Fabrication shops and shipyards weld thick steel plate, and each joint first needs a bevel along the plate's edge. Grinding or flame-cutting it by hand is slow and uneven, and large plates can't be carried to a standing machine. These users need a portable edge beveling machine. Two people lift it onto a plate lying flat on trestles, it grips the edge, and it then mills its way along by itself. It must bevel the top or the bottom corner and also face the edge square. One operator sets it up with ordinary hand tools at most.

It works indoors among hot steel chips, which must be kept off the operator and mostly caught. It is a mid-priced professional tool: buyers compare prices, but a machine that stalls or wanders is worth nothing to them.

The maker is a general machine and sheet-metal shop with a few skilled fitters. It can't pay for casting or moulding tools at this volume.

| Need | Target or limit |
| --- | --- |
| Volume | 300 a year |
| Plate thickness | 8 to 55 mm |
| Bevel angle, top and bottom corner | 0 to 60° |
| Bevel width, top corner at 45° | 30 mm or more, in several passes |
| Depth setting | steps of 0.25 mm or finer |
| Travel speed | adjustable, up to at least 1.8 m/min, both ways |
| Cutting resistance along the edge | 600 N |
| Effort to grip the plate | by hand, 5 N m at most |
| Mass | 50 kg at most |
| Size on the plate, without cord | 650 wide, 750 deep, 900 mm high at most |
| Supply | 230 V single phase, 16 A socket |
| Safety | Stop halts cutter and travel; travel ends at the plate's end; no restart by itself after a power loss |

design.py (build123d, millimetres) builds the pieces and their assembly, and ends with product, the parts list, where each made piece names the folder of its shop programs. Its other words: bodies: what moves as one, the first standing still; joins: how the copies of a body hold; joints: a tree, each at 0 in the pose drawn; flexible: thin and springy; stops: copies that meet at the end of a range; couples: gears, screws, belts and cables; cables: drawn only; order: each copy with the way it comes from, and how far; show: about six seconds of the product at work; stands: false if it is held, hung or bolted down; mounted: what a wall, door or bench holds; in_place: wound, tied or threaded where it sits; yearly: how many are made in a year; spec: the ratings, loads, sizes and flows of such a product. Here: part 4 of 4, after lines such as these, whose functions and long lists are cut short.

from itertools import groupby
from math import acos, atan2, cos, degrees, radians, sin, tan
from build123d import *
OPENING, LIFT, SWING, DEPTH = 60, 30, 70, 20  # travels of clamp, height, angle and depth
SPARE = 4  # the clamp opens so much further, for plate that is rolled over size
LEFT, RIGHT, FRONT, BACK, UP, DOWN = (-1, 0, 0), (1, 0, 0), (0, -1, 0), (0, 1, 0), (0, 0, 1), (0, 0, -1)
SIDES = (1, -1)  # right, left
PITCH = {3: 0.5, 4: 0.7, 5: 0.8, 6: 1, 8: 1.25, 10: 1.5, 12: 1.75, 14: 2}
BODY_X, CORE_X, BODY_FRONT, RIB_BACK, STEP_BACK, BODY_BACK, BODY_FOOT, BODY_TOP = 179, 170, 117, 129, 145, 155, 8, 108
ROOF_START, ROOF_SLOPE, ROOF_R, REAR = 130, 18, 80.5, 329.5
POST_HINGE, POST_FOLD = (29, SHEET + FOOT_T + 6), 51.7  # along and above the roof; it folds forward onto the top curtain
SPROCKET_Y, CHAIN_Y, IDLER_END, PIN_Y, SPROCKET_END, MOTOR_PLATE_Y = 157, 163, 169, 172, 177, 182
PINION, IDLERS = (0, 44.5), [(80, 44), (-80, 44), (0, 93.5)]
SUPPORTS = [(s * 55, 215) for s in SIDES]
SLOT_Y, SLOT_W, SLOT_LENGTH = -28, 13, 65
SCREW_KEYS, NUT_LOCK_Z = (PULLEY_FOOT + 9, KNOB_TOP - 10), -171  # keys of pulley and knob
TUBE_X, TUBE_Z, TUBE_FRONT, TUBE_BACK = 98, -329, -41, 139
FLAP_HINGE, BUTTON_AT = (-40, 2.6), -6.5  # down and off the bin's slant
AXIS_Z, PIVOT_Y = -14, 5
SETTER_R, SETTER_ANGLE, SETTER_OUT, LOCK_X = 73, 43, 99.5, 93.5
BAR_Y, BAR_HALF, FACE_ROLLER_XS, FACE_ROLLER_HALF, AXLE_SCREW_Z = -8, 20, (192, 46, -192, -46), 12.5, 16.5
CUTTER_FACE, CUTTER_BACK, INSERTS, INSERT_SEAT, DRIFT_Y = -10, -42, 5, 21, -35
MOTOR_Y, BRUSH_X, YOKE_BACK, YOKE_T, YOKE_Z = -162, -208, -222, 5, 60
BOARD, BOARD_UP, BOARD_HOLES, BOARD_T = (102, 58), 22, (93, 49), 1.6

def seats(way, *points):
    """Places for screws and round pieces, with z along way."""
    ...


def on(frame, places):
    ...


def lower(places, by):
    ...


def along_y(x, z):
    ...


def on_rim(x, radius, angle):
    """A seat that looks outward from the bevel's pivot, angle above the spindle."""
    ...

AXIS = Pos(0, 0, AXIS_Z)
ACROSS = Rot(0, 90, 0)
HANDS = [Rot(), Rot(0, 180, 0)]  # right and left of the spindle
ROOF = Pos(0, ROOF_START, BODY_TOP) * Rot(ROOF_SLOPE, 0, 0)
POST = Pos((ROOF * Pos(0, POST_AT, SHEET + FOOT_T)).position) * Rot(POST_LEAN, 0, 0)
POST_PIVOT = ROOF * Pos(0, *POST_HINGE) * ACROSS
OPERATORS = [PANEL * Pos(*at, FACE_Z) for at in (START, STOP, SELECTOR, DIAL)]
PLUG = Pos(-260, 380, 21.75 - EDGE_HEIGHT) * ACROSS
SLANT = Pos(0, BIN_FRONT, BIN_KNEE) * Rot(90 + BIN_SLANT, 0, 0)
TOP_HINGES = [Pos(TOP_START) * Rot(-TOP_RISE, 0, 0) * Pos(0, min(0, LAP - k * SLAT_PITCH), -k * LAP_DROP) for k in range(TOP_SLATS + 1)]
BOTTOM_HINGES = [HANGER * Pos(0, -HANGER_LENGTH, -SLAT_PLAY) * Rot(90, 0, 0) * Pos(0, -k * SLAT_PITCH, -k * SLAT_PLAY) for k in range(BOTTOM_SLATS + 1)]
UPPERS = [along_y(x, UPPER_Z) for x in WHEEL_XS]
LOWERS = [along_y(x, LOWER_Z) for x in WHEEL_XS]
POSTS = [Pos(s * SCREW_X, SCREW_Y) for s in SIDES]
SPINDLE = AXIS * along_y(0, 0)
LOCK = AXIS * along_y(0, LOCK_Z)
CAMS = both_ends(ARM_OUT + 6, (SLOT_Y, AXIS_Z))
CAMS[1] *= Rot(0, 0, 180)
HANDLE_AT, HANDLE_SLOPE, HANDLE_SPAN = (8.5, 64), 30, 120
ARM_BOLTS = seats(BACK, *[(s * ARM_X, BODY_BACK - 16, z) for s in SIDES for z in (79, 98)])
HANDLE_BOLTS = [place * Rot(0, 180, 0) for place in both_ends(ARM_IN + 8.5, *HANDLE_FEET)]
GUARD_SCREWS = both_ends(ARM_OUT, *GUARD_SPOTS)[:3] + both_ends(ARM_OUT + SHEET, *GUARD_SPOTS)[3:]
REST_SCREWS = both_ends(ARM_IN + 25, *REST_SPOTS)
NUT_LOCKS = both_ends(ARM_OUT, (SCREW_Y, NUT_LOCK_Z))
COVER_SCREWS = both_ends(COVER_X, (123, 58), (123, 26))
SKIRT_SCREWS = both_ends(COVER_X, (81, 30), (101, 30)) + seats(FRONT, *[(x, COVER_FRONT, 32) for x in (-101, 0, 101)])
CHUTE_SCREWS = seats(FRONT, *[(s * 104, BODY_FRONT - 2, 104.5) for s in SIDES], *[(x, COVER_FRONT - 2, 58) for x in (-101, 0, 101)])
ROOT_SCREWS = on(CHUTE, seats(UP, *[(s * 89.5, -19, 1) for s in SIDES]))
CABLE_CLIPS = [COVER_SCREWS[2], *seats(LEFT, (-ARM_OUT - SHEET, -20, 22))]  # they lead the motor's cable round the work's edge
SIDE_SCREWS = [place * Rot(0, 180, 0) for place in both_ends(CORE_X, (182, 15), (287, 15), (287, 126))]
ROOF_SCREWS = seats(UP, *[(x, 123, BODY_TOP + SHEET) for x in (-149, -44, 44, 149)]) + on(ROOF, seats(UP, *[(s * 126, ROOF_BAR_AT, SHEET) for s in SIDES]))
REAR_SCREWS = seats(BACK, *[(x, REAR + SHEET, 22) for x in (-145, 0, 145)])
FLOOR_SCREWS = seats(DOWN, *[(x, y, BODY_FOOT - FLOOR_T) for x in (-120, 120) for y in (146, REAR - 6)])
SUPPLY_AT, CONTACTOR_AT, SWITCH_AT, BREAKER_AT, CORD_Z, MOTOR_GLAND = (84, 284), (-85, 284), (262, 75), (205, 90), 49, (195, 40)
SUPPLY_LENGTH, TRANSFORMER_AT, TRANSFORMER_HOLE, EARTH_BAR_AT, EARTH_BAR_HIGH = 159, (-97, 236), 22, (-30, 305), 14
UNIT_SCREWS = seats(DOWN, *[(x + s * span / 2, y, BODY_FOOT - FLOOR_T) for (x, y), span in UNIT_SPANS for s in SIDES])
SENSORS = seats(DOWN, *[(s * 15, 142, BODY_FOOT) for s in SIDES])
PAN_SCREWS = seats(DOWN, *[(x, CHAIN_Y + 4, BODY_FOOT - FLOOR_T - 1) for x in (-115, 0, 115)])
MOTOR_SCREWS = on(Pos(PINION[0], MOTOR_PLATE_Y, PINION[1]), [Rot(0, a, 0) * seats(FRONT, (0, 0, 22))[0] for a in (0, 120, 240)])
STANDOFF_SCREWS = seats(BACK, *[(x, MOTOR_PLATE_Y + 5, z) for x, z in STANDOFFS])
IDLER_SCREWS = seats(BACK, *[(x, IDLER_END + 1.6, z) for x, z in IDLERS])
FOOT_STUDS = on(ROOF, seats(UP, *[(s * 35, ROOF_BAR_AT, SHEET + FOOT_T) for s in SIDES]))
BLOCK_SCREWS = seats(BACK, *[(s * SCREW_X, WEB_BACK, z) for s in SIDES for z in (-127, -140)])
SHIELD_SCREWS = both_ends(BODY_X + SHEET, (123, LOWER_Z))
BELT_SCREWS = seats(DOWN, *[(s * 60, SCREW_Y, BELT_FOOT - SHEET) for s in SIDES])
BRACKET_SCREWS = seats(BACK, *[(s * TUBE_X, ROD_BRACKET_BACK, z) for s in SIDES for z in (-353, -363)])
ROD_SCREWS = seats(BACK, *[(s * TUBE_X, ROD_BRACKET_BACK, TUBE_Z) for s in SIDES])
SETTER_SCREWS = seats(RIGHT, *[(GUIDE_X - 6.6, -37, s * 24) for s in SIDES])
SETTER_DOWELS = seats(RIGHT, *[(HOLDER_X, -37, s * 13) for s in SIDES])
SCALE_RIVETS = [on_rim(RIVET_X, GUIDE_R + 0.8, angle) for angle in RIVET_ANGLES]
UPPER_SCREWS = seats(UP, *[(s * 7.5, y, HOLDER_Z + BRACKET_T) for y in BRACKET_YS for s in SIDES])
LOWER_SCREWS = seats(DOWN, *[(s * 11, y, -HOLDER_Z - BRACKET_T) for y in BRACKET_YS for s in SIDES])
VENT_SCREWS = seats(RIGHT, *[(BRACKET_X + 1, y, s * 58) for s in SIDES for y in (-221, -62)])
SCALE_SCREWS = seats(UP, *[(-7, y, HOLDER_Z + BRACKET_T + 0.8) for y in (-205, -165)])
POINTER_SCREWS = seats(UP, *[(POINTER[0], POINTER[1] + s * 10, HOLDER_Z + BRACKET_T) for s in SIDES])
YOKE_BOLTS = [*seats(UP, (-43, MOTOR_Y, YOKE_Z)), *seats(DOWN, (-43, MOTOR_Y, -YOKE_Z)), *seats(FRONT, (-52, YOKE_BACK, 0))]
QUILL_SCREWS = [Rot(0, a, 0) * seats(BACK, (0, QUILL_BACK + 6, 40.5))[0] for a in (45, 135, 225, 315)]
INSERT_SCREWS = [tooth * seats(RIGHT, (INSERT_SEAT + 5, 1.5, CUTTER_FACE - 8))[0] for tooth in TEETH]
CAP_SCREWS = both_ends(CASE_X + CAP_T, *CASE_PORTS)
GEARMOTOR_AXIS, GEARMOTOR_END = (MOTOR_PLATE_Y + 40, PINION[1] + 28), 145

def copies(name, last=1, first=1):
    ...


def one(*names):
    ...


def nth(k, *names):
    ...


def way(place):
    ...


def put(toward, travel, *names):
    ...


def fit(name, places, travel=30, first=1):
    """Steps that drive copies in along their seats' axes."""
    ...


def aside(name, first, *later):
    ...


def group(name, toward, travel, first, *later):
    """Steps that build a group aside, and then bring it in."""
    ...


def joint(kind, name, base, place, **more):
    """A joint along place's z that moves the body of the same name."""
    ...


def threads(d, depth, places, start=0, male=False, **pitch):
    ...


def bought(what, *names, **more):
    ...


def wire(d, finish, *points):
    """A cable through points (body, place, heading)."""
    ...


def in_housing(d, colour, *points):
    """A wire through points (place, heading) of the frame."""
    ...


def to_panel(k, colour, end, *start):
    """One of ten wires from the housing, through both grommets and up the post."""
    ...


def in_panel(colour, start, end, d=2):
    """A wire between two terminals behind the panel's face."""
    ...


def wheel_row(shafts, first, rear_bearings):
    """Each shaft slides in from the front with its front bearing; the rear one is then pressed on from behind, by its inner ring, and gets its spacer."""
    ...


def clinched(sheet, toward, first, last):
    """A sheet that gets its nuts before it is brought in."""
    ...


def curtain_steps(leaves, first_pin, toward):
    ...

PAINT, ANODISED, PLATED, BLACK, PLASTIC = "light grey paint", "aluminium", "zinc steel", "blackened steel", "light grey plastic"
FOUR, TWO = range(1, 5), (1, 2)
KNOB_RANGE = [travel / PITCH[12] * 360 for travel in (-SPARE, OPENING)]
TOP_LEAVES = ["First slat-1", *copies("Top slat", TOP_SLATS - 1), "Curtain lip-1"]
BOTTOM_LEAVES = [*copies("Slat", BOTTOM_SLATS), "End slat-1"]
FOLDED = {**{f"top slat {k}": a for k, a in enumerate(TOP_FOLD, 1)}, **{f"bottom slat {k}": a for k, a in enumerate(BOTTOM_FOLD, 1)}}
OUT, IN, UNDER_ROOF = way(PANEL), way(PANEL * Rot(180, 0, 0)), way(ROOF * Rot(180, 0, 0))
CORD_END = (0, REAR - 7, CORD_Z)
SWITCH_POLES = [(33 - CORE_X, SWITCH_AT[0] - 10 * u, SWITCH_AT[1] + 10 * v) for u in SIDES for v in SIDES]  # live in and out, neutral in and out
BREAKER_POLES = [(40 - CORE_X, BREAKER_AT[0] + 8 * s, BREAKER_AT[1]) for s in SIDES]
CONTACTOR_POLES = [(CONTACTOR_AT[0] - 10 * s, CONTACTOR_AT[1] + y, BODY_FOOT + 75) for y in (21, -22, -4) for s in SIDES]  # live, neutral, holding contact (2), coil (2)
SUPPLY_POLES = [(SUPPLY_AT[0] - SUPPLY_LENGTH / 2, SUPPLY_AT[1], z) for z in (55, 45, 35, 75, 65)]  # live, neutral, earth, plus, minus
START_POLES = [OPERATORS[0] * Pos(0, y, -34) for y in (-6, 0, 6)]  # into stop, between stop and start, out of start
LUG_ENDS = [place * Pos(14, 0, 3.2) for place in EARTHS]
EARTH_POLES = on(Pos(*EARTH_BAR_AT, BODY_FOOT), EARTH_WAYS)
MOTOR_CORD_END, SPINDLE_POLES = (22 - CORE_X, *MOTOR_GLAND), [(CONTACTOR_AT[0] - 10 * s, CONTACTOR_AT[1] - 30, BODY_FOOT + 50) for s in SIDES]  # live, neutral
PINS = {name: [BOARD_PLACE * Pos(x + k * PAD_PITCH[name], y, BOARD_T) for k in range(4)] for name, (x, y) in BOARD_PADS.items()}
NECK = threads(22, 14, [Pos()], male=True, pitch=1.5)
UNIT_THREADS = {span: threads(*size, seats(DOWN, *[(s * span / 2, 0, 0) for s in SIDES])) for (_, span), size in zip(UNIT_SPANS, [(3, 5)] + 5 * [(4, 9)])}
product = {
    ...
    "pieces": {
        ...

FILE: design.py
        **bought("wrapped bush 8 x 10 x 25", "Roller bush", material="bronze", finish="bronze"),
        **bought("shaft seal 40 x 47 x 4", "Shaft seal", material="rubber FKM", finish="black rubber"),
        **bought("flanged timing pulley HTD 5M, 24 teeth", "Pulley", material="aluminium", finish=ANODISED),
        **bought("timing belt HTD 615-5M-15", "Belt", material="rubber CR", finish="black rubber"),
        **bought("mushroom knob 60, keyed bore 12", "Clamp knob", material="aluminium", finish=ANODISED, threads=threads(4, 6, seats(LEFT, (-12, 0, SCREW_KEYS[1])))),
        **bought("aluminium U handle 120, M8", "Side handle", material="aluminium", finish=ANODISED, threads=threads(8, 14, seats(DOWN, *[(s * HANDLE_SPAN / 2, 0, 0) for s in SIDES]))),
        **bought("angled bow handle 96, M4", "Bow handle", material="aluminium", finish="chrome", threads=threads(4, 9, seats(DOWN, (0, 48, 0), (0, -48, 0)))),
        **bought("eccentric cam lever 82, stud M8 x 35", "Cam stud", material="steel", finish=PLATED, threads=threads(8, 35, [Pos()], male=True)),
        **bought("eccentric cam lever 82, stud M8 x 35", "Cam lever", material="zinc", finish=PAINT),
        **bought("clamping lever 45, bore 8", "Lock lever", material="zinc", finish=PAINT),

        **bought("hexagon screw M14 x 25 with domed cap", "Motor bolt", material="steel", finish=PLATED, threads=threads(14, 25, [Pos()], male=True)),
        **bought("tangential carbide milling insert 16 x 12 x 5", "Insert", material="carbide", finish="gold"),
        **bought("angle motor 230 V 2200 W, 1800 to 5850 rpm, double insulated", "Angle motor", material="PA6-GF30", finish=PLASTIC, grams=5200,
                 threads=threads(14, 20, lower(YOKE_BOLTS, YOKE_T)) + threads(5, 16, lower(QUILL_SCREWS, 6))),
        **bought("angle motor 230 V 2200 W, 1800 to 5850 rpm, double insulated", "Motor gear", material="steel", finish="steel"),
        **bought("worm gearmotor 24 V 90 W, 12 rpm, 22 N m", "Gearmotor", material="aluminium", finish=ANODISED, grams=2400, threads=threads(6, 13, lower(MOTOR_SCREWS, 5))),
        **bought("worm gearmotor 24 V 90 W, 12 rpm, 22 N m", "Gearmotor shaft", material="steel", finish="steel"),
        **bought("enclosed power supply 230 V to 24 V 150 W, with fuse and filter", "Power supply", material="aluminium", finish=ANODISED, grams=480, threads=UNIT_THREADS[74]),
        **bought("current transformer 20 A, 1000 to 1, with lead", "Current transformer", material="PBT-GF30 V0", finish="black plastic", grams=30, threads=UNIT_THREADS[24]),
        **bought("earth terminal bar, 7 ways", "Earth bar", material="brass", finish="brass", threads=UNIT_THREADS[42]),
        **bought("3-pin mains plug IEC 60309, 230 V 16 A, with earth", "Plug", material="PVC", finish="black plastic"),
        **bought("contactor 25 A, coil 24 V, with holding contact", "Contactor", material="PA6-GF30 V0", finish=PLASTIC, grams=300, threads=UNIT_THREADS[30]),
        **bought("thermal circuit breaker 230 V 12 A", "Breaker", material="PA6-GF30 V0", finish="black plastic", threads=threads(12, -10, [Pos()], male=True, pitch=1)),
        **bought("panel nut M12 x 1", "Breaker nut", material="brass", threads=threads(12, -3, [Pos()], pitch=1)),
        **bought("grommet 8 x 12 for 1.5 mm", "Roof grommet", material="rubber EPDM", finish="black rubber"),
        **bought("grommet 8 x 12 for 2.5 mm", "Case grommet", material="rubber EPDM", finish="black rubber"),
        **bought("P-clip for 8 mm cable", "Cable clip", material="PA6", finish="black plastic"),
        **bought("flat inductive sensor 24 V", "Plate sensor", material="PBT-GF30", finish=PLASTIC),
        **bought("colour display module 3.5 inch, 5 V", "Display", material="glass", finish="white plastic", grams=45),
        **bought("spacer M3 x 5", "Board spacer", material="PA6", finish=PLASTIC),
        **bought("rotary disconnector switch 230 V 25 A", "Main switch", material="PA6-GF30 V0", finish=PLASTIC, threads=threads(40, 14, [Pos()], male=True, pitch=1.5)),
        **bought("rotary disconnector switch 230 V 25 A", "Main switch lever", material="PA6", finish=PLASTIC),
        **{name: {"bought": what, "material": "PA6", "finish": PLASTIC, **({} if k else {"threads": NECK})} for what, names in (
            ("twin push button 22 mm, 24 V", ("Start-stop switch", "Start button", "Stop button")), ("emergency stop button 22 mm, 24 V", ("Emergency switch", "Emergency button")),
            ("three-position selector switch 22 mm, 24 V", ("Selector", "Selector lever")), ("potentiometer 10 k, 22 mm", ("Potentiometer", "Potentiometer knob"))) for k, name in enumerate(names)},
        **{name: {"bought": f"lock ring M{d} x 1.5", "material": "PA6", "finish": PLASTIC, "threads": threads(d, -5, [Pos()], pitch=1.5)} for name, d in (("Gland nut", 16), ("Operator nut", 22), ("Main switch nut", 40))},
        **bought("blank self-adhesive plate 96 x 60", "Top plate", material="aluminium", finish="white paint"),
        **bought("blank self-adhesive plate 52 x 50", "Rating plate", material="aluminium", finish=PAINT),
    },
    "bodies": {
        "frame": one("Main body"),
        **{f"wheel {k}": nth(k, "Drive shaft", "Wheel", "Wheel key", "Wheel circlip", "Wheel sprocket", "Sprocket pin", "Wheel bearing inner", "Bearing spacer") + nth(k + 8, "Wheel bearing inner") for k in FOUR},
        "feed": one("Gearmotor shaft", "Drive sprocket", "Drive sprocket pin"),
        **{f"idler {k}": nth(k, "Idler sprocket") for k in (1, 2, 3)},
        **{f"support {k}": nth(k, "Support roller") for k in TWO},
        "clamp": [*one("Pressure plate", "Wheel shield", "Belt housing", "Belt", "Belt cover"), *copies("Wheel bearing outer", 8, 5),
                  *[c for k in FOUR for c in nth(k, "Rear bearing outer", "Rear bore circlip", "Block screw", "Rod bracket screw")],
                  *[c for k in TWO for c in nth(k, "Thrust block", "Disc springs", "Thrust washer", "Shield screw", "Belt hub", "Belt cover screw", "Rod bracket", "Bin rod", "Bin ring", "Rod screw")]],
        **{f"knob {k}": nth(k, "Pressure screw", "Spigot clip", "Pulley", "Screw key", "Clamp knob", "Knob set screw") + nth(k + 2, "Screw key") + nth(k + 4, "Shaft circlip") for k in TWO},
        **{f"lower wheel {k}": nth(k, "Lower shaft", "Rear roller", "Roller key", "Rear bearing inner", "Shaft circlip") + nth(k + 4, "Wheel", "Wheel key", "Wheel circlip", "Wheel bearing inner", "Bearing spacer") for k in FOUR},
        "bin": one("Bin front", "Bin back", "Bin trough", "Bin bottom", "Flap hinge", "Button washer", "Button spring", "Button screw", "Button nut") + copies("Bin tube", 2) + copies("Curtain guide", 2) + copies("Flap rivet", 4, 3),
        "flap": one("Flap", "Flap hinge leaf") + copies("Flap rivet", 2),
        "turn button": one("Turn button"),
        "height": [*one("Angle scale"), *copies("Axle screw", 8), *[c for k in FOUR for c in nth(k, "Scale rivet", "Bar screw", "Roller axle")],
                   *[c for k in TWO for c in nth(k, "Angle guide", "Cam sleeve", "Cam stud", "Roller bar", "Roller shim")]],
        **{f"cam {k}": nth(k, "Cam lever") for k in TWO},
        **{f"face roller {k}": nth(k, "Face roller", "Roller bush") for k in FOUR},
        # The lock pin rises some hundredths to clamp, and is counted with the holder
        "angle": [*one("Holder", "Upper bracket", "Lower bracket", "Mounting plate", "Vent cover", "Vent end", "Depth scale", "Lock pin", "Hanger bar", "Curtain hanger", "Hanger strip"), *copies("Bracket screw", 10),
                  *[c for k in FOUR for c in nth(k, "Setter screw", "Setter dowel", "Vent screw")], *[c for k in TWO for c in nth(k, "Angle setter", "Scale screw", "Hanger screw")]],
        **{f"angle lock {k}": nth(k, "Angle lock screw") for k in TWO},
        "depth lock": one("Lock rod", "Lock lever", "Lever pin"),
        "depth knob": one("Depth screw", "Depth knob", "Knob pin"),
        "depth": [*one("Angle motor", "Motor bracket", "Depth nut", "Depth pointer", "Spindle body", "Spindle body circlip", "Shaft seal", "Preload spring"), *copies("Motor washer", 3), *copies("Motor bolt", 3),
                  *copies("Spindle body screw", 4), *[c for k in TWO for c in nth(k, "Depth nut screw", "Pointer screw", "Spindle bearing outer")]],
        # The motor's armature and bevel gears turn inside it, and only its output hub is drawn
        "spindle": [*one("Spindle", "Motor gear", "Mass sleeve", "Spindle circlip", "Spindle key", "Milling head", "Head screw"), *copies("Spindle bearing inner", 2), *copies("Drive pin", 2),
                    *copies("Insert", INSERTS), *copies("Insert screw", INSERTS)],
        **{f"top slat {k}": [leaf, f"Slat pin-{k}"] for k, leaf in enumerate(TOP_LEAVES, 1)},
        **{f"bottom slat {k}": [leaf, f"Slat pin-{k + len(TOP_LEAVES)}"] for k, leaf in enumerate(BOTTOM_LEAVES, 1)},
        "post": [*one("Post foot", "Post knuckle", "Post", "Post flange", "Panel case", "Case grommet", "Panel face", "Display", "Control board", "Start-stop switch", "Emergency switch", "Selector", "Potentiometer"),
                 *[c for k in TWO for c in nth(k, "Case screw", "Case nut", "Panel cap", "Bow handle")], *[c for k in FOUR for c in nth(k, "Bow screw", "Board screw", "Board nut", "Operator nut")],
                 *copies("Cap screw", 8), *copies("Board spacer", 8)],
        **{f"foot nut {k}": nth(k, "Foot nut", "Post washer") for k in TWO},  # the washer is lifted off after its nut
        "start": one("Start button"), "stop": one("Stop button"), "emergency": one("Emergency button"),
        "direction": one("Selector lever"), "speed": one("Potentiometer knob"), "mains": one("Main switch lever"),
    },
    "joins": [
        *[[f"Wheel bearing inner-{k}", shaft, "press"] for k, shaft in enumerate(copies("Drive shaft", 4) + copies("Lower shaft", 4) + copies("Drive shaft", 4), 1)],
        *[[f"Rear bearing inner-{k}", f"Lower shaft-{k}", "press"] for k in FOUR],
        *[[f"Spindle bearing inner-{k}", "Spindle-1", "press"] for k in TWO],
        *[[f"Wheel circlip-{k}", shaft, "snap"] for k, shaft in enumerate(copies("Drive shaft", 4) + copies("Lower shaft", 4), 1)],
        *[[f"Shaft circlip-{k}", shaft, "snap"] for k, shaft in enumerate(copies("Lower shaft", 4) + copies("Pressure screw", 2), 1)],
        *[[f"Bore circlip-{k}", "Main body-1", "snap"] for k in range(1, 9)],
        *[[f"Rear bore circlip-{k}", "Pressure plate-1", "snap"] for k in FOUR],
        *[[f"Spigot clip-{k}", f"Pressure screw-{k}", "snap"] for k in TWO],
        ["Spindle circlip-1", "Spindle-1", "snap"], ["Spindle body circlip-1", "Spindle body-1", "snap"], ["Shaft seal-1", "Spindle body-1", "press"],
        *[[f"Sprocket pin-{k}", f"Drive shaft-{k}", "press"] for k in FOUR],
        ["Drive sprocket pin-1", "Gearmotor shaft-1", "press"], ["Knob pin-1", "Depth screw-1", "press"], ["Lever pin-1", "Lock rod-1", "press"],
        *[[f"Drive pin-{k}", "Spindle-1", "press"] for k in TWO],
        *[[f"Setter dowel-{k}", "Holder-1", "press"] for k in FOUR],
        *[[f"Belt hub-{k}", "Belt housing-1", "press"] for k in TWO],
        *[[f"Roller bush-{k}", f"Face roller-{k}", "press"] for k in FOUR],
        *[[f"Scale rivet-{k}", "Angle guide-1", "press"] for k in FOUR],
        *[[f"Curtain dowel-{k}", "Right arm-1" if k < 3 else "Left arm-1", "press"] for k in FOUR],
        *[[nut, sheet, "press"] for nut, sheet in zip(copies("Clinch nut", 12), [*sorted(2 * copies("End skirt", 2)), *6 * one("Front skirt"), *2 * one("Chute cover")])],
        ["Earth stud-1", "Right sheet-1", "press"], ["Roof grommet-1", "Top sheet-1", "snap"], ["Case grommet-1", "Panel case-1", "snap"],
        ["Mass sleeve-1", "Spindle-1", "glue"],  # retaining compound
        *[[f"Slat pin-{k}", leaf, "crimp"] for k, leaf in enumerate(TOP_LEAVES + BOTTOM_LEAVES, 1)],
        ["Height scale-1", "Right arm-1", "glue"], ["Height scale-2", "Left arm-1", "glue"], ["Top plate-1", "Top sheet-1", "glue"], ["Rating plate-1", "Right sheet-1", "glue"],
        # TIG welds
        *[[*one(*pair), "weld"] for pair in (("Post", "Post foot"), ("Post", "Post flange"), ("Post knuckle", "Post foot"), ("Post hinge", "Top sheet"), ("Vent end", "Vent cover"),
                                             ("Bin trough", "Bin front"), ("Bin trough", "Bin back"), ("Bin bottom", "Bin front"), ("Bin bottom", "Bin back"))],
        *[[copy, "Bin front-1", "weld"] for copy in copies("Bin tube", 2) + copies("Curtain guide", 2)],
        *[[copy, "Bin back-1", "weld"] for copy in copies("Bin tube", 2)],
    ],
    "joints": [
        joint("hinge", "feed", "frame", along_y(*PINION)),
        *[joint("hinge", f"wheel {k}", "frame", place) for k, place in enumerate(UPPERS, 1)],
        *[joint("hinge", f"idler {k}", "frame", along_y(*at)) for k, at in enumerate(IDLERS, 1)],
        *[joint("hinge", f"support {k}", "frame", along_y(x, 10)) for k, (x, _) in enumerate(SUPPORTS, 1)],
        # Both screws turn in the clamp and climb in their nuts; once the wheels grip, they squeeze the disc springs by another millimetre, which is no joint here
        joint("slide", "clamp", "frame", POSTS[0], range=[-SPARE, OPENING]),
        joint("hinge", "knob 1", "clamp", POSTS[0], range=KNOB_RANGE, holds_by=one("Pressure screw", "Support nut")),
        joint("screw", "knob 2", "frame", POSTS[1], pitch=PITCH[12], range=KNOB_RANGE),
        *[joint("hinge", f"lower wheel {k}", "clamp", place) for k, place in enumerate(LOWERS, 1)],
        joint("slide", "bin", "clamp", seats(FRONT, (TUBE_X, TUBE_BACK, TUBE_Z))[0], range=[0, 130], comes_out=True, after={"bottom slat 1": -78}, holds_by=one("Bin ring", "Bin tube")),
        joint("hinge", "turn button", "bin", SLANT * Pos(0, BUTTON_AT), holds_by=one("Button spring", "Turn button")),
        joint("hinge", "flap", "bin", SLANT * Pos(0, *FLAP_HINGE) * ACROSS, range=[0, 150], after={"turn button": 180}, holds_by=one("Turn button", "Flap")),
        joint("slide", "height", "frame", seats(DOWN, (0, SLOT_Y, AXIS_Z))[0], range=[0, LIFT], after={"cam 1": -90, "cam 2": -90}, holds_by=one("Cam sleeve", "Right arm")),
        *[joint("hinge", f"cam {k}", "height", place * Pos(0, 0, 16) * ACROSS, range=[-90, 0], holds_by=nth(k, "Cam lever", "Cam stud")) for k, place in enumerate(CAMS, 1)],
        *[joint("hinge", f"face roller {k}", "height", AXIS * Pos(x, BAR_Y)) for k, x in enumerate(FACE_ROLLER_XS, 1)],
        joint("hinge", "angle", "height", seats(LEFT, (0, PIVOT_Y, AXIS_Z))[0], range=[-SWING, SWING], after={"angle lock 1": 180, "angle lock 2": 180, **FOLDED}, holds_by=one("Angle lock screw", "Angle guide")),
        *[joint("screw", f"angle lock {k}", "angle", AXIS * hand * on_rim(LOCK_X, SETTER_R, 0), pitch=PITCH[6], range=[0, 8 * 360], comes_out=True) for k, hand in enumerate(HANDS, 1)],
        joint("screw", "depth lock", "angle", LOCK, pitch=PITCH[10], range=[-10 * 360, 0], comes_out=True),
        joint("hinge", "depth knob", "angle", SPINDLE, range=[-DEPTH / PITCH[14] * 360, 0]),
        # Over 55 degrees upward the motor meets the left arm before the depth ends, but not before the bevel is 30 mm wide; the height stays at its top mark for top bevels
        joint("slide", "depth", "angle", SPINDLE, range=[0, DEPTH], after={"depth lock": -180}, holds_by=one("Lock pin", "Spindle body")),
        joint("hinge", "spindle", "depth", SPINDLE),
        *[joint("hinge", f"top slat {k}", f"top slat {k - 1}" if k > 1 else "frame", place * ACROSS, range=[-1, 90] if k > 1 else [-90, 20], limp=True) for k, place in enumerate(TOP_HINGES, 1)],
        *[joint("hinge", f"bottom slat {k}", f"bottom slat {k - 1}" if k > 1 else "angle", place * ACROSS, range=[-90, 45], limp=True) for k, place in enumerate(BOTTOM_HINGES, 1)],
        *[joint("screw", f"foot nut {k}", "frame", place, pitch=PITCH[6], range=[0, 8 * 360], comes_out=True) for k, place in enumerate(FOOT_STUDS, 1)],
        joint("hinge", "post", "frame", POST_PIVOT, range=[0, POST_FOLD], after={f"foot nut {k}": 8 * 360 for k in TWO}, holds_by=one("Post washer", "Post foot")),
        *[joint("slide", name, "post", place, range=[-travel, 0]) for name, place, travel in (("start", OPERATORS[0], 3), ("stop", OPERATORS[0], 3), ("emergency", OPERATORS[1], 4))],
        joint("hinge", "direction", "post", OPERATORS[2], range=[-45, 45]),
        joint("hinge", "speed", "post", OPERATORS[3], range=[-135, 135]),
        joint("hinge", "mains", "frame", seats(LEFT, (-CORE_X, *SWITCH_AT))[0], range=[0, 90]),
    ],
    "stops": [
        {"joint": "clamp", "at": -SPARE, "between": one("Thrust block", "Support nut")},
        {"joint": "clamp", "at": OPENING, "between": ["Wheel-5", "Wheel-1"]},
        *[{"joint": "height", "at": at, "between": one("Angle guide", "Right arm")} for at in (0, LIFT)],
        *[{"joint": "angle", "at": at, "between": one("Angle setter", "Angle guide")} for at in (-SWING, SWING)],
        *[{"joint": "depth", "at": at, "between": one("Depth pointer", "Upper bracket")} for at in (0, DEPTH)],
        *[{"joint": f"top slat {k}", "at": -1, "between": list(pair)} for k, pair in enumerate(zip(TOP_LEAVES[1:], TOP_LEAVES), 2)],
        {"joint": "bin", "at": 0, "between": one("Bin tube", "Rod bracket")},
        {"joint": "post", "at": 0, "between": one("Post foot", "Top sheet")},
        {"joint": "flap", "at": 0, "between": one("Flap", "Bin front")},
    ],
    "couples": [
        *[{"follows": f"wheel {k}", "drive": "feed", "between": [f"Wheel sprocket-{k}", "Drive sprocket-1"], "belt": "Chain-1", "crossed": True} for k in FOUR],
        *[{"follows": f"idler {k}", "drive": "feed", "between": [f"Idler sprocket-{k}", "Drive sprocket-1"], "belt": "Chain-1", "crossed": k == 3} for k in (1, 2, 3)],
        {"follows": "knob 2", "drive": "knob 1", "between": ["Pulley-2", "Pulley-1"], "belt": "Belt-1"},
        {"follows": "clamp", "drive": "knob 1", "ratio": PITCH[12] / 360, "between": one("Support nut", "Pressure screw")},
        {"follows": "depth", "drive": "depth knob", "ratio": -PITCH[14] / 360, "between": one("Depth nut", "Depth screw")},
    ],
    "order": [
        {"put": one("Main body")},
        # Upper wheels and their drive
        put(FRONT, 30, copies("Bore circlip", 4)), put(BACK, 30, copies("Bore circlip", 8, 5)),
        *wheel_row("Drive shaft", 1, [nth(k + 8, "Wheel bearing inner", "Wheel bearing outer") for k in FOUR]),
        put(BACK, 30, copies("Wheel sprocket", 4)), put(RIGHT, 25, copies("Sprocket pin", 4)),
        put(BACK, 30, copies("Idler stud", 3)), put(BACK, 30, copies("Idler sprocket", 3)), put(BACK, 10, copies("Idler washer", 3)), *fit("Idler screw", IDLER_SCREWS, 40),
        *[put(BACK, 15, copy) for copy in one("Earth lock washer", "Earth lug", "Earth screw")],
        put(RIGHT, 20, "Cover spacer-1"), put(LEFT, 20, "Cover spacer-2"),
        *group("wheel cover", FRONT, 80, one("Wheel cover"), *clinched("Front skirt-1", DOWN, 5, 10), *clinched("End skirt-1", DOWN, 1, 2), *clinched("End skirt-2", DOWN, 3, 4), *fit("Skirt screw", SKIRT_SCREWS)),
        put(LEFT, 15, "Cable clip-1"), *fit("Cover screw", COVER_SCREWS), *clinched("Chute cover-1", FRONT, 11, 12), *fit("Chute screw", CHUTE_SCREWS),
        # The holder goes between its guides and the arms, and the arms' ends then go into their seats
        *group("arms", FRONT, 130, one("Holder"), *fit("Setter dowel", [hand * p for hand in HANDS for p in SETTER_DOWELS], 15),
               put(RIGHT, 20, "Angle setter-1"), put(LEFT, 20, "Angle setter-2"), *fit("Setter screw", [hand * p for hand in HANDS for p in SETTER_SCREWS]),
               *group("right guide", RIGHT, 30, one("Angle guide"), put(FRONT, 80, "Angle scale-1"), *fit("Scale rivet", SCALE_RIVETS, 10)), put(LEFT, 30, "Angle guide-2"),
               put(FRONT, 15, copies("Angle lock screw", 2)),
               *group("left arm", LEFT, 80, one("Left arm"), put(LEFT, 20, "Side guard-1"), put(LEFT, 15, "Cable clip-2"), put(LEFT, 15, "Clip screw-1"), put(LEFT, 20, "Side handle-2", "Height scale-2"),
                      *fit("Handle bolt", HANDLE_BOLTS[2:], 40, 3), put(RIGHT, 25, copies("Curtain dowel", 4, 3))),
               *group("right arm", RIGHT, 80, one("Right arm"), put(RIGHT, 20, "Side handle-1", "Height scale-1"), *fit("Handle bolt", HANDLE_BOLTS[:2], 40), put(LEFT, 25, copies("Curtain dowel", 2))),
               *fit("Guard screw", GUARD_SCREWS), *fit("Rest screw", REST_SCREWS), *fit("Cam sleeve", CAMS), put(RIGHT, 45, one("Cam stud", "Cam lever")), put(LEFT, 45, nth(2, "Cam stud", "Cam lever"))),
        *fit("Arm bolt", ARM_BOLTS, 45), put(BACK, 40, copies("Standoff", 3)),
        *group("gearmotor", BACK, 60, one("Gearmotor", "Gearmotor shaft"), put(FRONT, 45, "Motor plate-1"), *fit("Gearmotor screw", MOTOR_SCREWS),
               put(FRONT, 25, "Drive sprocket-1"), put(RIGHT, 25, "Drive sprocket pin-1")),
        *fit("Standoff screw", STANDOFF_SCREWS, 50), {"put": one("Chain"), "in_place": "opened"},

        put(BACK, 20, copies("Roller shim", 2)), put(BACK, 20, copies("Roller bar", 2)), put(BACK, 25, copies("Bar screw", 4)),
        *[step for k, toward in zip(FOUR, (RIGHT, LEFT, LEFT, RIGHT)) for step in (
            *group(f"face roller {k}", BACK, 25, nth(k, "Face roller"), put(UP, 30, f"Roller bush-{k}"), put(UP, 45, f"Roller axle-{k}")), put(toward, 20, copies("Axle screw", 2 * k, 2 * k - 1)))],
        # Clamp
        put(UP, 40, copies("Support nut", 2)), *fit("Nut set screw", NUT_LOCKS), *fit("Lock nut", NUT_LOCKS), put(DOWN, 160, copies("Pressure screw", 2)),
        put(UP, 30, copies("Thrust washer", 2)), put(UP, 30, copies("Disc springs", 2)),

        {"group": "pressure plate", "steps": [
            {"put": one("Pressure plate")}, put(FRONT, 20, copies("Thrust block", 2)), *fit("Block screw", BLOCK_SCREWS), put(BACK, 20, copies("Rear bore circlip", 4)),
            *wheel_row("Lower shaft", 5, [nth(k, "Rear bearing inner", "Rear bearing outer") for k in FOUR]),
            put(RIGHT, 10, copies("Roller key", 4)), put(BACK, 30, copies("Rear roller", 4)), put(BACK, 15, copies("Shaft circlip", 4)),
            put(FRONT, 70, "Wheel shield-1"), *fit("Shield screw", SHIELD_SCREWS)]},
        {"put": ["@pressure plate"], "path": [[0, 0, 38], [0, 200, 0]]}, put(RIGHT, 30, copies("Spigot clip", 2)),
        *group("belt housing", DOWN, 90, one("Belt housing"), put(UP, 20, copies("Belt hub", 2)), put(BACK, 20, copies("Rod bracket", 2)), *fit("Rod bracket screw", BRACKET_SCREWS),
               put(FRONT, 20, copies("Bin rod", 2)), *fit("Rod screw", ROD_SCREWS), put(FRONT, 20, copies("Bin ring", 2))),
        {"put": copies("Screw key", 2), "path": [[8, 0, 0], [0, 0, -60]]},
        *group("belt", DOWN, 65, copies("Pulley", 2), {"put": one("Belt"), "in_place": "wound"}), put(DOWN, 45, copies("Shaft circlip", 6, 5)),
        put(DOWN, 40, "Belt cover-1"), *fit("Belt cover screw", BELT_SCREWS), put(RIGHT, 10, copies("Screw key", 4, 3)), put(DOWN, 30, copies("Clamp knob", 2)), put(LEFT, 30, copies("Knob set screw", 2)),
        # Housing
        aside("floor", one("Bottom sheet"), put(UP, 20, one("Rear bar", "Power supply", "Contactor", "Current transformer", "Earth bar")), *[put(UP, 20, nth(k, "Support roller block", "Support roller")) for k in TWO],
               *fit("Supply screw", UNIT_SCREWS[:2]), *fit("Unit screw", UNIT_SCREWS[2:]), put(DOWN, 15, "Earth screw-2"), *[put(UP, 15, copy) for copy in ("Earth lock washer-2", "Earth lug-2", "Earth nut-1")],
               put(DOWN, 15, "Chain pan-1"), *fit("Pan screw", PAN_SCREWS, 15)),
        {"put": ["@floor"], "path": [[0, 0, -3], [0, 220, 0]]},
        *fit("Floor screw", FLOOR_SCREWS, 15), put(DOWN, 15, copies("Plate sensor", 2)), *fit("Sensor screw", SENSORS, 20),
        *group("right side", RIGHT, 30, one("Side frame"), put(LEFT, 10, "Right sheet-1"), *fit("Side screw", SIDE_SCREWS[:3]), put(RIGHT, 20, "Earth stud-1"), put(RIGHT, 15, "Rating plate-1"),
               *[put(LEFT, 15, copy) for copy in ("Earth lock washer-5", "Earth lug-5", "Earth nut-4")]),
        *group("left side", LEFT, 60, ["Side frame-2"], put(RIGHT, 10, "Left sheet-1"), *fit("Side screw", SIDE_SCREWS[3:], first=4),
               put(LEFT, 50, one("Main switch", "Main switch lever")), put(LEFT, 20, "Gland-2"), put(RIGHT, 45, "Main switch nut-1", "Gland nut-2"), put(RIGHT, 20, "Breaker-1"), put(LEFT, 20, "Breaker nut-1"),
               put(LEFT, 20, "Earth screw-3"), *[put(RIGHT, 15, copy) for copy in ("Earth lock washer-3", "Earth lug-3", "Earth nut-2")]),
        put(RIGHT, 20, [f"Frame screw-{k}" for k in (1, 2, 4, 5)]), put(LEFT, 20, [f"Frame screw-{k}" for k in (6, 7, 9, 10)]),
        *group("top", UP, 140, one("Top sheet"), put(way(ROOF), 20, "Post hinge-1"), put(way(ROOF), 20, "Top plate-1"), put(BACK, 20, "Rear guard-1"), put(FRONT, 20, copies("Rear guard screw", 2)),
               put(way(ROOF), 10, "Roof grommet-1"), put(BACK, 20, "Earth screw-4"), *[put(FRONT, 15, copy) for copy in ("Earth lock washer-4", "Earth lug-4", "Earth nut-3")],
               put(BACK, 20, "Gland-1"), put(FRONT, 20, "Gland nut-1"), put(UNDER_ROOF, 20, "Roof bar-1"), *fit("Roof screw", ROOF_SCREWS[4:], first=5), put(way(ROOF), 30, copies("Foot stud", 2))),
        *fit("Roof screw", ROOF_SCREWS[:4]), *fit("Roof screw", REAR_SCREWS, first=7), put(RIGHT, 20, "Frame screw-3"), put(LEFT, 20, "Frame screw-8"),
        # Post and panel
        *group("post", way(ROOF), 40, one("Post foot"), put(way(ROOF), 20, "Post knuckle-1"), put(way(POST), 20, "Post-1"), put(OUT, 20, "Post flange-1")),
        put(way(ROOF), 20, copies("Post washer", 2)), *fit("Foot nut", FOOT_STUDS), put(RIGHT, 20, "Post washer-3"), put(RIGHT, 65, "Hinge screw-1"), put(LEFT, 20, "Hinge nut-1"),
        put(OUT, 30, "Panel case-1"), put(OUT, 60, "Case grommet-1"), put(OUT, 60, copies("Case screw", 2)), put(IN, 15, copies("Case nut", 2)),
        *group("face", RIGHT, 220, one("Panel face"), put(OUT, 20, copies("Bow handle", 2)), put(IN, 20, copies("Bow screw", 4)),
               put(OUT, 45, one("Start-stop switch", "Start button", "Stop button")), put(OUT, 45, one("Emergency switch", "Emergency button")),
               put(OUT, 45, one("Selector", "Selector lever")), put(OUT, 45, one("Potentiometer", "Potentiometer knob")), put(IN, 40, copies("Operator nut", 4)),
               put(OUT, 25, copies("Board screw", 4)), put(IN, 25, copies("Board spacer", 4)), put(IN, 40, "Display-1"), put(IN, 25, copies("Board spacer", 8, 5)),
               put(IN, 30, "Control board-1"), put(IN, 15, copies("Board nut", 4))),
        put(RIGHT, 20, "Panel cap-1"), put(LEFT, 20, "Panel cap-2"), *fit("Cap screw", CAP_SCREWS),
        # Milling unit
        *group("milling unit", FRONT, 90, one("Spindle body"), put(BACK, 30, "Shaft seal-1"), put(FRONT, 70, "Preload spring-1"),
               *group("spindle", FRONT, 100, one("Spindle"), put(FRONT, 90, one("Spindle bearing inner", "Spindle bearing outer")), put(FRONT, 70, "Mass sleeve-1"),
                      put(FRONT, 50, nth(2, "Spindle bearing inner", "Spindle bearing outer")), put(FRONT, 35, "Spindle circlip-1"), put(RIGHT, 10, "Spindle key-1"), put(BACK, 20, copies("Drive pin", 2))),
               put(FRONT, 35, "Spindle body circlip-1"), put(FRONT, 40, one("Angle motor", "Motor gear")), put(BACK, 90, copies("Spindle body screw", 4)),
               *group("motor bracket", FRONT, 90, one("Motor bracket"), put(BACK, 20, "Depth nut-1"), put(BACK, 20, copies("Depth nut screw", 2))),
               *fit("Motor washer", YOKE_BOLTS), *fit("Motor bolt", YOKE_BOLTS),
               *group("cutter", BACK, 30, one("Milling head"), *[step for k, place in enumerate(on(SPINDLE, INSERT_SCREWS), 1) for step in (put(way(place), 10, f"Insert-{k}"), put(way(place), 20, f"Insert screw-{k}"))]),
               put(BACK, 50, "Head screw-1")),
        put(FRONT, 45, "Depth screw-1"), put(FRONT, 45, "Mounting plate-1"), put(FRONT, 30, "Depth knob-1"), put(RIGHT, 35, "Knob pin-1"),
        put(UP, 20, "Upper bracket-1"), put(DOWN, 40, "Lock pin-1"), put(DOWN, 20, "Lower bracket-1"), *fit("Bracket screw", UPPER_SCREWS + LOWER_SCREWS[:4], 20),
        put(UP, 20, one("Depth pointer", "Depth scale")), *fit("Pointer screw", POINTER_SCREWS), *fit("Scale screw", SCALE_SCREWS),
        put(FRONT, 185, "Lock rod-1"), put(FRONT, 20, "Lock lever-1"), put(RIGHT, 20, "Lever pin-1"),
        aside("vent cover", one("Vent cover"), put(FRONT, 10, "Vent end-1")), {"put": ["@vent cover"], "path": [[8, 0, 0], [0, -200, 0]]}, *fit("Vent screw", VENT_SCREWS, 15),
        # Bin and curtains
        *group("bin", FRONT, 220, one("Bin trough"), put(way(SLANT), 40, "Bin front-1"), put(BACK, 50, "Bin back-1"), put(RIGHT, 230, "Bin bottom-1"), put(FRONT, 190, copies("Bin tube", 2)),
               put(FRONT, 15, copies("Curtain guide", 2)),
               put(way(SLANT), 10, "Flap-1"), put(way(SLANT), 10, one("Flap hinge", "Flap hinge leaf")), put(way(SLANT), 10, copies("Flap rivet", 4)),
               *[put(way(SLANT), 20, copy) for copy in one("Button washer", "Turn button", "Button spring", "Button screw")], put(way(SLANT * Rot(180, 0, 0)), 15, "Button nut-1")),
        put(BACK, 20, "Plug-1"), put(DOWN, 20, "Hanger bar-1"),
        aside("bottom curtain", one("Curtain hanger"), *curtain_steps(BOTTOM_LEAVES, len(TOP_LEAVES) + 1, DOWN)),
        {"put": ["@bottom curtain"], "path": [[0, 0, -30], [0, -250, 0]]}, put(DOWN, 25, "Hanger strip-1"), put(DOWN, 30, copies("Hanger screw", 2)),
        aside("top curtain", one("Curtain root"), *curtain_steps(TOP_LEAVES, 1, FRONT)), {"put": ["@top curtain"], "path": [[0, 0, 45], [0, -340, 0]]}, *fit("Root screw", ROOT_SCREWS, 15),
    ],
    "cables": [
        wire(9, "black rubber", ("frame", PLUG * Pos(0, 0, 55), RIGHT), ("frame", (-170, 420, -130), (0.4, 0, 1)), ("frame", (0, REAR + 28, CORD_Z), FRONT), ("frame", CORD_END, FRONT)),
        # The main switch breaks both cores; the breaker lies in the live one, ahead of contactor and power supply
        in_housing(2.8, "brown", (CORD_END, FRONT), ((-50, 262, 98), LEFT), (SWITCH_POLES[0], LEFT)),
        in_housing(2.8, "blue", (CORD_END, FRONT), ((-50, 282, 94), LEFT), (SWITCH_POLES[2], LEFT)),
        in_housing(2.8, "brown", (SWITCH_POLES[1], RIGHT), (BREAKER_POLES[0], LEFT)),
        in_housing(2.8, "brown", (BREAKER_POLES[1], RIGHT), ((-112, 250, 98), BACK), (CONTACTOR_POLES[0], DOWN)),
        in_housing(2.8, "blue", (SWITCH_POLES[3], RIGHT), ((-116, 290, 92), (0.6, 0.3, 0.7)), (CONTACTOR_POLES[1], DOWN)),
        *[in_housing(2.8, colour, (CONTACTOR_POLES[k], UP), ((-30, 292 - 8 * k, 90), RIGHT), (SUPPLY_POLES[k], RIGHT)) for k, colour in enumerate(("brown", "blue"))],
        in_housing(2.8, "brown", (SPINDLE_POLES[0], FRONT), *[((TRANSFORMER_AT[0], TRANSFORMER_AT[1] + 7 * s, BODY_FOOT + TRANSFORMER_HOLE), FRONT) for s in SIDES], ((-112, 205, 36), (-1, -1, 0)), (MOTOR_CORD_END, LEFT)),
        in_housing(2.8, "blue", (SPINDLE_POLES[1], FRONT), ((-95, 210, 52), (-1, -1, 0)), (MOTOR_CORD_END, LEFT)),
        wire(8, "grey rubber", *[("frame", *point) for point in (
            (MOTOR_CORD_END, LEFT), ((-CORE_X - 28, *MOTOR_GLAND), LEFT), ((-218, 168, 46), FRONT), *[(CABLE_CLIPS[0] * Pos(along, 10, 4.8), FRONT) for along in (8, -55)],
            *[(CABLE_CLIPS[1] * Pos(along, 10, 4.8), FRONT) for along in (12, -22)], ((-180, -62, 10), LEFT))],
             ("depth", AXIS * Pos(-260, MOTOR_Y + 68, -20), LEFT), ("depth", AXIS * Pos(-300, MOTOR_Y + 42, -25), FRONT)),
        # Earth: from the cord to the bar, and a wire each from there to the body, the housing's sheets and the power supply
        in_housing(2.8, "green", (CORD_END, FRONT), (EARTH_POLES[4], DOWN)),
        *[in_housing(2.8, "green", (pole, UP), *run) for pole, run in zip(EARTH_POLES[:4] + EARTH_POLES[5:], (
            [((-65, 319, 42), LEFT), ((-106, 319, 42), LEFT), ((-118, 285, 25), FRONT), ((-118, 240, 14), FRONT), (LUG_ENDS[1], LEFT)],
            [((-65, 319, 46), LEFT), ((-110, 319, 46), LEFT), ((-125, 285, 32), FRONT), ((-150, 252, 36), (-1, -1, 0)), (LUG_ENDS[2], FRONT)],
            [((-65, 319, 52), LEFT), (LUG_ENDS[3], LEFT)],
            [((-48, 270, 56), FRONT), ((-85, 215, 72), (-1, -1, 0)), ((-115, 168, 82), (-1, -1, 0)), (LUG_ENDS[0], LEFT)],
            [((-10, 272, 16), FRONT), ((20, 260, 12), RIGHT), ((130, 255, 14), RIGHT), (LUG_ENDS[4], FRONT)], [(SUPPLY_POLES[2], RIGHT)]))],
        # 24 V: through the emergency stop to the board, so that display and feed work with the cutter at rest; from there through stop, and start beside the holding contact,
        # to the contactor's coil, which the board watches and can drop. Stop's own output also feeds the coil of the board's feed relay, whether the contactor is in or out
        *[to_panel(k, *run, ((3 * k - 14, 204, 109), FRONT)) for k, run in enumerate((
            *[("red", pole, (CONTACTOR_POLES[n], UP), ((-10 * n, 250, 112), FRONT)) for n, pole in zip((2, 3), START_POLES[1:])],  # holding contact
            ("black", PINS["contactor"][1], (CONTACTOR_POLES[5], UP), ((-16, 250, 112), FRONT)),
            ("grey", PINS["load"][0], ((*TRANSFORMER_AT, BODY_FOOT + 36), UP), ((-40, 230, 104), (1, -0.3, 0.3))),
            *[("grey", PINS["sensors"][n], ((x, BODY_BACK, 6.5), BACK), ((x, MOTOR_PLATE_Y, 9), BACK), ((x, 240, 10), BACK), ((x, 254, 60), UP), ((x, 240, 108), FRONT)) for n, x in ((2, -15), (3, 15))],
            ("red", OPERATORS[1] * Pos(0, 4, -34), (SUPPLY_POLES[3], LEFT), ((0, 250, 112), FRONT)), ("black", PINS["supply"][1], (SUPPLY_POLES[4], LEFT), ((4, 250, 112), FRONT)),
            *[(colour, PINS["motor"][n], ((45 + 10 * n, GEARMOTOR_AXIS[0], GEARMOTOR_AXIS[1] + 32), UP)) for n, colour in enumerate(("red", "black"))]))],
        in_housing(1.5, "red", (CONTACTOR_POLES[3], UP), (CONTACTOR_POLES[4], DOWN)),  # coil
        *[in_panel(*run) for run in (
            *[("red", OPERATORS[1] * Pos(0, -4, -34), end) for end in (START_POLES[0], PINS["supply"][0])], ("red", START_POLES[2], PINS["contactor"][0]), ("red", START_POLES[1], PINS["contactor"][2]),
            *[("grey", PINS[name][k], operator * Pos(4 - 4 * k, 0, -34), d) for name, operator, d in zip(("selector", "speed"), OPERATORS[2:], (2, 1.5)) for k in range(3)])],
        wire(2, "grey plastic", *[("post", PINS["display"][0] * shift, heading) for shift, heading in ((Pos(), IN), (Pos(0, 9), OUT), (Pos(0, 0, -BOARD_T - 5), OUT))]),
    ],
    "show": [
        {"move": {"knob 1": 30 / PITCH[12] * 360, "angle lock 1": 180, "angle lock 2": 180}, "seconds": 1.2},
        {"move": {"angle": 45, "top slat 1": -40, "bottom slat 1": 45, "depth lock": -180}, "seconds": 1.2},
        {"move": {"depth knob": -12 / PITCH[14] * 360, "angle lock 1": 0, "angle lock 2": 0}, "seconds": 1},
        {"move": {"depth lock": 0, "start": -3, "direction": 45, "speed": 90}, "seconds": 0.6},
        {"move": {"spindle": 3600, "feed": 360}, "seconds": 2, "steady": True},
    ],
    "spec": {
        "volts": 230, "watts": 2200, "ip": 20, "grams": 43000,
        "work": [{"drive": "knob 1", "by": "hand", "out": "clamp", "travel": OPENING + SPARE, "newtons": 1500}, {"drive": "depth knob", "by": "hand", "out": "depth", "travel": DEPTH, "newtons": 150}],
        "loads": [{"joint": "spindle", "newton_metres": 8}, {"joint": "feed", "newton_metres": 22}, {"joint": "knob 1", "newton_metres": 5},
                  {"on": "Wheel-1", "newtons": 1250, "way": list(UP)}, {"on": "Wheel-5", "newtons": 1250, "way": list(DOWN)}, {"on": "Milling head-1", "newtons": 600, "way": list(RIGHT)}],
    },
    "stands": False,
    "mounted": one("Main body"),  # it hangs by its wheels on the work, which is not drawn
}
